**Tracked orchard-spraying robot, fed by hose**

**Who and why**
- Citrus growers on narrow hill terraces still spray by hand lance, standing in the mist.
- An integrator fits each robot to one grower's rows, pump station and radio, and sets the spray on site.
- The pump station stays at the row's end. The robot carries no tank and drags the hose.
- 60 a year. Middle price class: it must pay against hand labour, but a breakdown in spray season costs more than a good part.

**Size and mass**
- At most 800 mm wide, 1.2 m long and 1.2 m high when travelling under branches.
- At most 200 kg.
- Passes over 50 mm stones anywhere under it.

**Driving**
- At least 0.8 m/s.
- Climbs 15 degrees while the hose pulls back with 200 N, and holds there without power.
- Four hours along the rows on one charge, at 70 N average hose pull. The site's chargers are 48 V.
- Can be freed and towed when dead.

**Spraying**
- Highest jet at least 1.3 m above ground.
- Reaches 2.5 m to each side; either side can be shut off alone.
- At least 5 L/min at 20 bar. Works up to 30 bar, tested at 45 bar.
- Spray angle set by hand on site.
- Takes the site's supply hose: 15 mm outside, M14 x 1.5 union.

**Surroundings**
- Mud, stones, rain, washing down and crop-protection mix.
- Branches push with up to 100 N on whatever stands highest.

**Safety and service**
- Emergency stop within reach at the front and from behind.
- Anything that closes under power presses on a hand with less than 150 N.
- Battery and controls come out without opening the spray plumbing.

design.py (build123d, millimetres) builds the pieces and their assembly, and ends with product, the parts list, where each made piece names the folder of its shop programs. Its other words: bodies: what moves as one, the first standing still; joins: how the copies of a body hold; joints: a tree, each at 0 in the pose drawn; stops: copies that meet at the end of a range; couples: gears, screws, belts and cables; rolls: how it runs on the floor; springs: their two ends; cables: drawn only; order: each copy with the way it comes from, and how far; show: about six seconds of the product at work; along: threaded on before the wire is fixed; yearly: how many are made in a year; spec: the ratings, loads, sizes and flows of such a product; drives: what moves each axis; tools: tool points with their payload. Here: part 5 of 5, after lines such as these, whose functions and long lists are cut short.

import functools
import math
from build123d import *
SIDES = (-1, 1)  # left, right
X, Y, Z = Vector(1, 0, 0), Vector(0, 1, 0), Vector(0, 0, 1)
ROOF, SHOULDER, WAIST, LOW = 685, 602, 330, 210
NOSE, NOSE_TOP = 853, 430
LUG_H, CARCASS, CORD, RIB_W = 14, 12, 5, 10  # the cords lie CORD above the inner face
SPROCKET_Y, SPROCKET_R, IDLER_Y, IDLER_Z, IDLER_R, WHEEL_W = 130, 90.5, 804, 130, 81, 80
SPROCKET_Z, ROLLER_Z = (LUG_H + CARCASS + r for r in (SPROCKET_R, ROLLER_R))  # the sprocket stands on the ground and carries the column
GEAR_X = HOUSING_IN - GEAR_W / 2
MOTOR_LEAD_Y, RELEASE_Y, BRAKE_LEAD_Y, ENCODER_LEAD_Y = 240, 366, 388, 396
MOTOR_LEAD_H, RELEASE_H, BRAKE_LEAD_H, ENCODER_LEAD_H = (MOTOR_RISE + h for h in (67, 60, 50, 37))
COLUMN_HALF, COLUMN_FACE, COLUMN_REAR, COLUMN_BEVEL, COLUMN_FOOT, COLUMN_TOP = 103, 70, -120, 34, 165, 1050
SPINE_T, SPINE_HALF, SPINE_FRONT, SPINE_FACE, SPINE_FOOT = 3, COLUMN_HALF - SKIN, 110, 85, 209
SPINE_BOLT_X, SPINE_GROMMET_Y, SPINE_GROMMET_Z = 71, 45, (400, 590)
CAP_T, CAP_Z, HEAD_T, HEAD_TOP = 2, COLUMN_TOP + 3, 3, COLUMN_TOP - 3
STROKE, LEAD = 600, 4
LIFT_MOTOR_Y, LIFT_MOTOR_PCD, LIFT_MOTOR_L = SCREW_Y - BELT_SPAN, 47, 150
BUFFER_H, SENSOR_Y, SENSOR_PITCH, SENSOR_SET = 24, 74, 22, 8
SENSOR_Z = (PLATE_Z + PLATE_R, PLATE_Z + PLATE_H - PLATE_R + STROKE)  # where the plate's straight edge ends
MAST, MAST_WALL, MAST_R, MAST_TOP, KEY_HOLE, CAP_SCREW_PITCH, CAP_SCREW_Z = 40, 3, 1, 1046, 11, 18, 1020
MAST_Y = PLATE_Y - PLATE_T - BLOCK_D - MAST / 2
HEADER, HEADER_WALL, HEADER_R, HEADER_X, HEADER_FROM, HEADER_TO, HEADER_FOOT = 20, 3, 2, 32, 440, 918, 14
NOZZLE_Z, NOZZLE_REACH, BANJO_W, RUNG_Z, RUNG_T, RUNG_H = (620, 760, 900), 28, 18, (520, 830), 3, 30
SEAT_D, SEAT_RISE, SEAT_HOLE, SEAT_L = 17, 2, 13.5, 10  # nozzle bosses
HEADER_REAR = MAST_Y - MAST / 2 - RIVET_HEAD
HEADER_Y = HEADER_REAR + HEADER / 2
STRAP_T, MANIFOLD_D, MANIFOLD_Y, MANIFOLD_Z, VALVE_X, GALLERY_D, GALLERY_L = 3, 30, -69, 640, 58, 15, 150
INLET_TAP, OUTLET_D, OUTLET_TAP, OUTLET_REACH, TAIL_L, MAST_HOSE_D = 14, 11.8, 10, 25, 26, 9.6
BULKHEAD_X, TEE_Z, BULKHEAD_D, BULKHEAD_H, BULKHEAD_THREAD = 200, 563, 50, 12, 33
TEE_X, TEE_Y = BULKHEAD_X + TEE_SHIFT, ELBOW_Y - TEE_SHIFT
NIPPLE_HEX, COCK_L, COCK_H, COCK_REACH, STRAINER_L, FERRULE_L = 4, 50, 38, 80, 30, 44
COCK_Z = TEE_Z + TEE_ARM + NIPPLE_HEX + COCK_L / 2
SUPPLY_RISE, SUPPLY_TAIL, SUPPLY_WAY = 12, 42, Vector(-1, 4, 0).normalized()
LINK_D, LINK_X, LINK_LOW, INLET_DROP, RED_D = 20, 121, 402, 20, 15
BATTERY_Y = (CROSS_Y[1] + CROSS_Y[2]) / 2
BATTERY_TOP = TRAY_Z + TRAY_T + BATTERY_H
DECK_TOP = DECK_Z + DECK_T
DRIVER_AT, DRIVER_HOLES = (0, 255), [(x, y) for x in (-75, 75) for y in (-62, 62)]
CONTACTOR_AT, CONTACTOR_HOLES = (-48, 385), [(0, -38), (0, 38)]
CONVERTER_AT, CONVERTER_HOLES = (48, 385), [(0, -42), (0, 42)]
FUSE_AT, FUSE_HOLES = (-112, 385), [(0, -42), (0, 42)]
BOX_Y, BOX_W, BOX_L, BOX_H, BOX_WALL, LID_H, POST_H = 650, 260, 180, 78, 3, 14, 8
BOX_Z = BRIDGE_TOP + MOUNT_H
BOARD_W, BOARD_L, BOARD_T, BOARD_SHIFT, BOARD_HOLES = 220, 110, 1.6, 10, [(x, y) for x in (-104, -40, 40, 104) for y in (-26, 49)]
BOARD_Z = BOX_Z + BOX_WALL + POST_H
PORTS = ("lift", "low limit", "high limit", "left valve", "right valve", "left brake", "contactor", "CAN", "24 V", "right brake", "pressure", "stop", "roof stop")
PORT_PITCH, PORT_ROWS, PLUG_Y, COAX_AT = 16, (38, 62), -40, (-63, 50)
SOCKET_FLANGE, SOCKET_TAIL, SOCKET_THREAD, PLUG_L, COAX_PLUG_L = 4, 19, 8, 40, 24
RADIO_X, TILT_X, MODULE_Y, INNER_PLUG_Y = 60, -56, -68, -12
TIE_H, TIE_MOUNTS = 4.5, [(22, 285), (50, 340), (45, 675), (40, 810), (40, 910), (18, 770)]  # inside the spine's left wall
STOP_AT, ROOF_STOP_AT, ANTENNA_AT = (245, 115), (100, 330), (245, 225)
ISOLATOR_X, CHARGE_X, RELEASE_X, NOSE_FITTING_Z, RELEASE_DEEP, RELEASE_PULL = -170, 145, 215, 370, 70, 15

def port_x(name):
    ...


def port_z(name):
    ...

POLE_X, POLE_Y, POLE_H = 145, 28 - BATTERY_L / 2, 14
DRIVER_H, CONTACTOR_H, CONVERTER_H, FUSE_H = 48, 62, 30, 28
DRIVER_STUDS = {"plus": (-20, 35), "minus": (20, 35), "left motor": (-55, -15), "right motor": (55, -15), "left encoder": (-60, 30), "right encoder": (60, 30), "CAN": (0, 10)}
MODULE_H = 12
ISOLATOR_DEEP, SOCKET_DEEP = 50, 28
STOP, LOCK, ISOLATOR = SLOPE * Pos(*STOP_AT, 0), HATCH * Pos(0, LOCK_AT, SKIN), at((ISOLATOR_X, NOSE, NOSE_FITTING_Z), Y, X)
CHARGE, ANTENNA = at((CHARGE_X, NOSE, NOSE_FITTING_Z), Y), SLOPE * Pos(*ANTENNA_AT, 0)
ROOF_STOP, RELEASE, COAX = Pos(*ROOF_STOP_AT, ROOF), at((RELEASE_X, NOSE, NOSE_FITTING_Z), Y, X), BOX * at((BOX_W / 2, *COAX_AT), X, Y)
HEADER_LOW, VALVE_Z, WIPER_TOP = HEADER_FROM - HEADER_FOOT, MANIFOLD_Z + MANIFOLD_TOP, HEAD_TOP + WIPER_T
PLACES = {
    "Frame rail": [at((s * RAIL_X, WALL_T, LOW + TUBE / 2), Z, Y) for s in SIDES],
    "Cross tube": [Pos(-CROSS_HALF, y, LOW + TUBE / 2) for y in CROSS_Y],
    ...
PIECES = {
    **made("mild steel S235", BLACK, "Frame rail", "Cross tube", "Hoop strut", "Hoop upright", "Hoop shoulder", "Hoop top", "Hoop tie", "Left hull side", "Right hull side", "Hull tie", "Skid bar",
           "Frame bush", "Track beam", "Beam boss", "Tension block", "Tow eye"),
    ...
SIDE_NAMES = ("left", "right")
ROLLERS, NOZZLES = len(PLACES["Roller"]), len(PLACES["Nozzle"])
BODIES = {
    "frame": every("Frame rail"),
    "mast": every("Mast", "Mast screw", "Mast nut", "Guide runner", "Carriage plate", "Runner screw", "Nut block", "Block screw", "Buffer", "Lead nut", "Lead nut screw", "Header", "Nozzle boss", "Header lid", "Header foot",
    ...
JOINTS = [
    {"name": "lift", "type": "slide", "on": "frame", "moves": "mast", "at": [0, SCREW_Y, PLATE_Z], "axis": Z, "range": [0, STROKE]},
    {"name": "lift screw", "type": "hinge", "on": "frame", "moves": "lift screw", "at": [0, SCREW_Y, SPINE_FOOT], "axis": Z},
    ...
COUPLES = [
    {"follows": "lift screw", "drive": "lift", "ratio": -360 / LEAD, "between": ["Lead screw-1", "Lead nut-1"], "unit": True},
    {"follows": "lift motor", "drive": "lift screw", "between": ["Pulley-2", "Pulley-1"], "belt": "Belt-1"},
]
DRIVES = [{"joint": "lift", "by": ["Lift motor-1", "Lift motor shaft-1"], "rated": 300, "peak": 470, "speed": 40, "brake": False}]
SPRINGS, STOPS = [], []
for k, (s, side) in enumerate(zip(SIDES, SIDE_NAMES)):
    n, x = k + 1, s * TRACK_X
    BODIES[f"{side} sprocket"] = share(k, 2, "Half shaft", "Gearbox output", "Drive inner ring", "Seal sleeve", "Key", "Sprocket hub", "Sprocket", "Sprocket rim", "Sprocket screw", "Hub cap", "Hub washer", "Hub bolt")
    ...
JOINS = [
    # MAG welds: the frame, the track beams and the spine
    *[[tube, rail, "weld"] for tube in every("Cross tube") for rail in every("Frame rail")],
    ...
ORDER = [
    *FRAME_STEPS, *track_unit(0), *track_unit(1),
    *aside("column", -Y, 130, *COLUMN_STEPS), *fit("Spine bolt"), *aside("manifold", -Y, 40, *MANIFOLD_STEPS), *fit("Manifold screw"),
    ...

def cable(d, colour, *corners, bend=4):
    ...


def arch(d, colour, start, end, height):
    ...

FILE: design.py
def pigtail(port):
    """From its plug on the main board to its socket in the box's wall."""
    x, y, z = port_x(port), BOX_Y + BOARD_SHIFT + PLUG_Y, port_z(port)
    return cable(4, "grey", (x, y, BOARD_TOP), (x, y, z), (x, BOX_Y - BOX_L / 2 + SOCKET_TAIL, z))


def from_port(port, d, colour, clear_at, *corners):
    """From its plug on the box, straight on to y = clear_at, and on."""
    x, z = port_x(port), port_z(port)
    return cable(d, colour, (x, BOX_Y - BOX_L / 2 - SOCKET_FLANGE - PLUG_L, z), (x, clear_at, z), *corners)


def down_to(port, d, colour, clear_at, end):
    return from_port(port, d, colour, clear_at, (*end[:2], port_z(port)), end)


def to_column(port, d, grommet, y, *corners):
    lane, z = -208 + 8 * PORTS.index(port), SPINE_GROMMET_Z[grommet]
    return from_port(port, d, "grey", 495 - 9 * PORTS.index(port), (lane, 420, port_z(port)), (lane, 190, z), (lane, y, z), *corners)


def up_wall(y, top):
    """From the upper grommet onto the tie mounts, and up along them."""
    return (-78, y, SPINE_GROMMET_Z[1]), (-78, y, 625), (TIE_X, y, 660), (TIE_X, y, top)


def on_deck(unit, spot, height):
    return unit[0] + spot[0], unit[1] + spot[1], DECK_TOP + height


def encoder_lead(s, side):
    """Round the outside of the release cable."""
    start, end = STUD[f"{side} encoder"], (s * GEAR_X, ENCODER_LEAD_Y, SPROCKET_Z + ENCODER_LEAD_H)
    return cable(5, "green", start, (*start[:2], 324), (s * 185, 330, 324), (s * 185, end[1], 324), (*end[:2], 324), end)


def release_cable(s):
    """Bowden cable from the handle on the nose, over the electrics, down to a brake."""
    x, over, brake = RELEASE_X + s * 5, 470 - s * 10, (s * GEAR_X, RELEASE_Y)
    across_ = [(x, RELEASE_Y, over)] if s < 0 else [(x, 560, over)]
    return cable(5, "black", (x, NOSE - RELEASE_DEEP, NOSE_FITTING_Z), (x, 740, NOSE_FITTING_Z), (x, 640, over), *across_, (*brake, over), (*brake, SPROCKET_Z + RELEASE_H), bend=14)


def mast_hose(s):
    """Thermoplastic hose DN 5, 200 bar, least bend radius 25 (SAE 100R18), in a loop of radius 50 from the manifold to the header's foot."""
    top, foot = (PLACES["Outlet elbow"][s > 0] * Pos(TAIL_L, 0, OUTLET_REACH)).position, Vector(s * HEADER_X, HEADER_Y, HEADER_LOW - TAIL_L)
    low, way = SPINE_FOOT + 7, Vector(foot.X - top.X, foot.Y - top.Y, 0)
    knee = low + way.length / 2
    return {"d": MAST_HOSE_D, "finish": "blue rubber", "through": [["frame", top, -Z], ["frame", (top.X, top.Y, knee), -Z], ["frame", Vector(top.X, top.Y, low) + way / 2, way.normalized()],
                                                         ["frame", (foot.X, foot.Y, knee), Z], ["mast", foot, Z]]}


def supply_hose():
    """From the valve in a hitch round the column, which takes the drag, then down to its coil on the ground."""
    start = Vector(TEE_X, TEE_Y, COCK_Z + COCK_L / 2 + SUPPLY_RISE) + SUPPLY_WAY * SUPPLY_TAIL
    ground = RED_D / 2
    bight = [start, (228, 30, 670), (212, 120, 679), (182, 200, 697), (115, 262, 697), (25, 300, 694), (-45, 292, 694), (-62, 232, 694), (-5, 190, 694), (70, 172, 698)]
    column = [(122, 125, 712), (139, 55, 712), (143, -5, 700), (134, -72, 675), (80, -126, 650), (-15, -136, 637), (-123, -103, 657), (-163, -10, 692), (-150, 80, 712), (-100, 165, 728),
              (10, 205, 742), (120, 175, 741), (174, 110, 722), (218, 55, 696), (262, 10, 654), (283, -28, 590), (293, -62, 505), (360, -230, 290), (425, -400, 140)]
    slack = [(*p, ground) for p in ((620, -610), (660, -860), (600, -1080), (470, -1140), (420, -1050), (510, -950), (595, -830), (550, -680), (430, -740))]
    coil = [(540 - (235 - 2.4 * k) * math.cos(math.radians(45 * k - 45)), -1140 - (255 - 2.4 * k) * math.sin(math.radians(45 * k - 45)), ground + RED_D) for k in range(28)]
    tail = [(720, -1250, ground + 2 * RED_D), (865, -1185, ground), (1030, -1190, ground), (1120, -1370, ground), (1060, -1640, ground)]  # on to the pump station
    points = bight + column + slack + coil + tail
    points = [Vector(p) for p in points]
    ways = [SUPPLY_WAY, *[((b - a).normalized() + (c - b).normalized()).normalized() for a, b, c in zip(points, points[1:], points[2:])], -Y]
    return {"d": RED_D, "finish": "#e8404a plastic", "through": [["frame", p, way] for p, way in zip(points, ways)]}


STUD = {name: on_deck(DRIVER_AT, spot, DRIVER_H) for name, spot in DRIVER_STUDS.items()}
POLE = [(s * POLE_X, BATTERY_Y + POLE_Y, BATTERY_TOP + POLE_H) for s in SIDES]
FUSE, MAIN = [on_deck(FUSE_AT, (0, s * 22), FUSE_H) for s in SIDES], [on_deck(CONTACTOR_AT, (0, s * 14), CONTACTOR_H) for s in SIDES]
SWITCH = [(ISOLATOR_X + s * 14, NOSE - ISOLATOR_DEEP, NOSE_FITTING_Z) for s in SIDES]
MODULE_TOP, BOARD_TOP = BOX_Z + BOX_WALL + MODULE_H, BOARD_Z + BOARD_T
SENSOR_X, TIE_X = SPINE_T - SPINE_HALF + 9, SPINE_T - SPINE_HALF + TIE_H + 2.5

# 48 V, 29 A rated and 55 A peak: battery, 60 A fuse, isolator, contactor, motor controller and back, in 6 mm2 for 125 C, as are the converter's two leads.
#   Each motor takes 13 A rated and 26 A peak in 3 x 2.5 mm2; its Hall sensors and encoder go to the controller in one shielded lead.
# 24 V, 10 A: the converter, fed ahead of the contactor, supplies the main board. Channel 1 of the two stop buttons and the brake release's contact, all in series, feed the board's coil rail:
#   contactor (0.15 A), two brakes (0.85 A each), two spray valves (0.35 A each) and the lift's H-bridge (3.2 A at most). With it open the drives are dead, the brakes close and the valves shut.
#   Channel 2 goes to the processor, which then turns the coils off into their clamps. The two limit switches run on 24 V behind a 0.3 A fuse of their own.
# 5 V, 1 A: a regulator on the board, for the processor, CAN, radio receiver, tilt sensor, pressure sensor and lift encoder.
# The tilt sensor stops the drives at 20 degrees, hose or no hose, and so also when a snagged hose lifts the nose; from there the robot only backs off, at a crawl and while the key is held.
# Every lead is plugged at the box. Its plug passes the 20 mm holes in deck and spine, and the slit grommet goes in after it. Leads that run side by side are tied into a loom every 100.
#   The lift's plug has eight poles of 2 A: the motor's leads take two each (1 and 2, 3 and 4), the encoder's 5 V, A, B and ground take 5 to 8.
CABLES = [
    arch(6, "red", POLE[0], FUSE[1], POLE[0][2] + 28),
    cable(6, "red", FUSE[0], (*FUSE[0][:2], 332), (SWITCH[0][0], 520, 332), (SWITCH[0][0], 700, NOSE_FITTING_Z), SWITCH[0]),
    cable(6, "red", SWITCH[1], (SWITCH[1][0], 750, NOSE_FITTING_Z), (SWITCH[1][0], 660, 430), (SWITCH[1][0], 480, 430), (*MAIN[1][:2], 430), MAIN[1]),
    arch(6, "red", MAIN[0], STUD["plus"], 343),
    arch(6, "black", STUD["minus"], POLE[1], POLE[1][2] + 28),
    arch(6, "red", MAIN[1], on_deck(CONVERTER_AT, (-9, -14), CONVERTER_H), 342),
    arch(6, "black", STUD["minus"], on_deck(CONVERTER_AT, (9, -14), CONVERTER_H), 328),
    cable(7, "orange", (CHARGE_X, NOSE - SOCKET_DEEP, NOSE_FITTING_Z), (CHARGE_X, BATTERY_Y - POLE_Y, NOSE_FITTING_Z), (POLE_X, BATTERY_Y - POLE_Y, BATTERY_TOP + POLE_H)),
    *[arch(8, "orange", STUD[f"{side} motor"], (s * GEAR_X, MOTOR_LEAD_Y, SPROCKET_Z + MOTOR_LEAD_H), 334) for s, side in zip(SIDES, SIDE_NAMES)],
    *[encoder_lead(s, side) for s, side in zip(SIDES, SIDE_NAMES)],
    *[pigtail(port) for port in PORTS],
    *[down_to(f"{side} brake", 5, "black", 410, (s * GEAR_X, BRAKE_LEAD_Y, SPROCKET_Z + BRAKE_LEAD_H)) for s, side in zip(SIDES, SIDE_NAMES)],
    down_to("contactor", 4, "black", 440, on_deck(CONTACTOR_AT, (17, 0), CONTACTOR_H - 2)),
    down_to("CAN", 5, "violet", 340, STUD["CAN"]),
    down_to("24 V", 6, "red", 470, on_deck(CONVERTER_AT, (0, 14), CONVERTER_H)),
    from_port("pressure", 4, "grey", 450, (BULKHEAD_X, 400, 380), (BULKHEAD_X, 170, TEE_Z), (BULKHEAD_X, 78, TEE_Z)),
    from_port("stop", 6, "yellow", 485, (255, 485, port_z("stop")), (255, 600, 420), (STOP * Pos(0, 0, -80)).position, (STOP * Pos(0, 0, -47)).position),
    from_port("roof stop", 6, "yellow", 475, (*ROOF_STOP_AT, 560), (*ROOF_STOP_AT, ROOF - 47)),
    cable(4, "yellow", (RELEASE * Pos(0, -6, -RELEASE_DEEP)).position, (RELEASE * Pos(0, -6, -RELEASE_DEEP - 20)).position, (STOP * Pos(5.5, 12, -85)).position, (STOP * Pos(5.5, 12, -47)).position),
    *[release_cable(s) for s in SIDES],
    cable(3, "black", (RADIO_X + 15, BOX_Y + COAX_AT[0], MODULE_TOP), (RADIO_X + 15, BOX_Y + COAX_AT[0], COAX.position.Z), (COAX * Pos(0, 0, -SOCKET_TAIL)).position),
    cable(3, "black", (COAX * Pos(0, 0, SOCKET_FLANGE + COAX_PLUG_L)).position, (COAX * Pos(0, 0, 105)).position, (ANTENNA * Pos(0, 0, -50)).position, (ANTENNA * Pos(0, 0, -12)).position),
    arch(2.5, "white", (RADIO_X - 4, BOX_Y + MODULE_Y + 5, MODULE_TOP), (RADIO_X - 4, BOX_Y + BOARD_SHIFT + INNER_PLUG_Y, BOARD_TOP), BOX_Z + 28),
    arch(2.5, "white", (TILT_X, BOX_Y + MODULE_Y + 5, MODULE_TOP), (TILT_X, BOX_Y + BOARD_SHIFT + INNER_PLUG_Y, BOARD_TOP), BOX_Z + 28),
    # down the wall, across the foot and up the motor's front, clear of the hoses' loops
    to_column("lift", 6, 0, SPINE_GROMMET_Y - 3.5, (-74, SPINE_GROMMET_Y - 3.5, 400), (-74, SPINE_GROMMET_Y - 3.5, 355), (TIE_X + 0.5, TIE_MOUNTS[0][0], 305), (TIE_X + 0.5, TIE_MOUNTS[0][0], 216),
              (-10, 2, 216), (0, -40, 216), (0, -40, 385), (0, LIFT_MOTOR_Y, 385), (0, LIFT_MOTOR_Y, SPINE_FOOT + LIFT_MOTOR_L)),
    to_column("low limit", 4, 0, SPINE_GROMMET_Y + 4, (-78, SPINE_GROMMET_Y + 4, 400), (-78, SPINE_GROMMET_Y + 4, 372), (TIE_X, SPINE_GROMMET_Y + 4, 350), (TIE_X, SPINE_GROMMET_Y + 4, 332),
              (SENSOR_X, SENSOR_Y, 308), (SENSOR_X, SENSOR_Y, SENSOR_Z[0] + 18)),
    to_column("high limit", 4, 1, SPINE_GROMMET_Y - 4.5, *up_wall(SPINE_GROMMET_Y - 4.5, 925), (SENSOR_X, SENSOR_Y, 952), (SENSOR_X, SENSOR_Y, SENSOR_Z[1] - 18)),
    *[to_column(f"{side} valve", 4, 1, y, *up_wall(y, 700), (TIE_X + 5, y, z), (TIE_X + 5, MANIFOLD_Y, z), (s * VALVE_X, MANIFOLD_Y, z), (s * VALVE_X, MANIFOLD_Y, VALVE_Z + 53))
      for s, side, y, z in zip(SIDES, SIDE_NAMES, (SPINE_GROMMET_Y, SPINE_GROMMET_Y + 4.5), (767, 773))],
    *[mast_hose(s) for s in SIDES],
    supply_hose(),
]

RUN = 700
TURN = math.degrees(RUN / (SPROCKET_R + CORD))
product = {
    "name": "Tracked orchard spraying robot",
    "yearly": 60,
    "pieces": PIECES,
    "bodies": BODIES,
    "joins": JOINS,
    "joints": JOINTS,
    "couples": COUPLES,
    "springs": SPRINGS,
    "stops": STOPS,
    "drives": DRIVES,
    "tools": [{"on": "Mast-1", "at": [0, HEADER_REAR - SEAT_RISE - BANJO_W / 2, NOZZLE_Z[-1]], "payload_kg": 2}],
    "rolls": {"along": Y, "wheels": []},  # it runs on its tracks, and no wheel touches the ground
    "cables": CABLES,
    "order": ORDER,
    "show": [
        {"move": {"hand valve": 90, "lift": STROKE}, "seconds": 2},
        {"move": {f"nozzle {k + 1}": (-20, 5, 30)[k % 3] for k in range(NOZZLES)}, "seconds": 0.8},
        {"move": {"roll": RUN, "left sprocket": TURN, "right sprocket": TURN}, "seconds": 2.2},
        {"move": {"lift": STROKE / 3}, "seconds": 1},
    ],
    "spec": {"grams": 150000,
             "size": [None, None, CAP_Z + CAP_T], "volts": 48,
             # watts is the rated input, on a slope. Along a row, with 70 N of hose drag on average, it draws about 380 W, so 90% of the pack's 1920 Wh lasts 4.5 hours.
             "watts": 1150, "run_hours": 4,
             "flows": [{"of": "water", "bar": 30, "in": (PLACES["Supply elbow"][0] * Pos(SUPPLY_TAIL - 2, 0, SUPPLY_RISE)).position, "out": (PLACES["Outlet elbow"][0] * Pos(TAIL_L - 2, 0, OUTLET_REACH)).position,
                        "open": {"hand valve": 90}, "shut": {"hand valve": 0}, "bore": 2.5},
                       {"of": "water", "bar": 30, "in": [HEADER_X, HEADER_Y, HEADER_LOW - TAIL_L + 2], "out": (PLACES["Nozzle"][-1] * Pos(NOZZLE_REACH - 5, 0, BANJO_W / 2)).position, "bore": 2}],
             "loads": [{"on": "Column cover-1", "newtons": 200, "way": -Y, "at": [0, COLUMN_REAR, 640]},
                       {"on": "Mast-1", "newtons": 100, "way": -Y, "at": [0, MAST_Y, MAST_TOP]},  # a branch
                       *[{"in": copy, "bar": 45} for copy in ("Header-1", "Manifold-1")],  # test pressure
                       *[{"joint": f"{side} sprocket", "newton_metres": 95} for side in SIDE_NAMES]]},
}
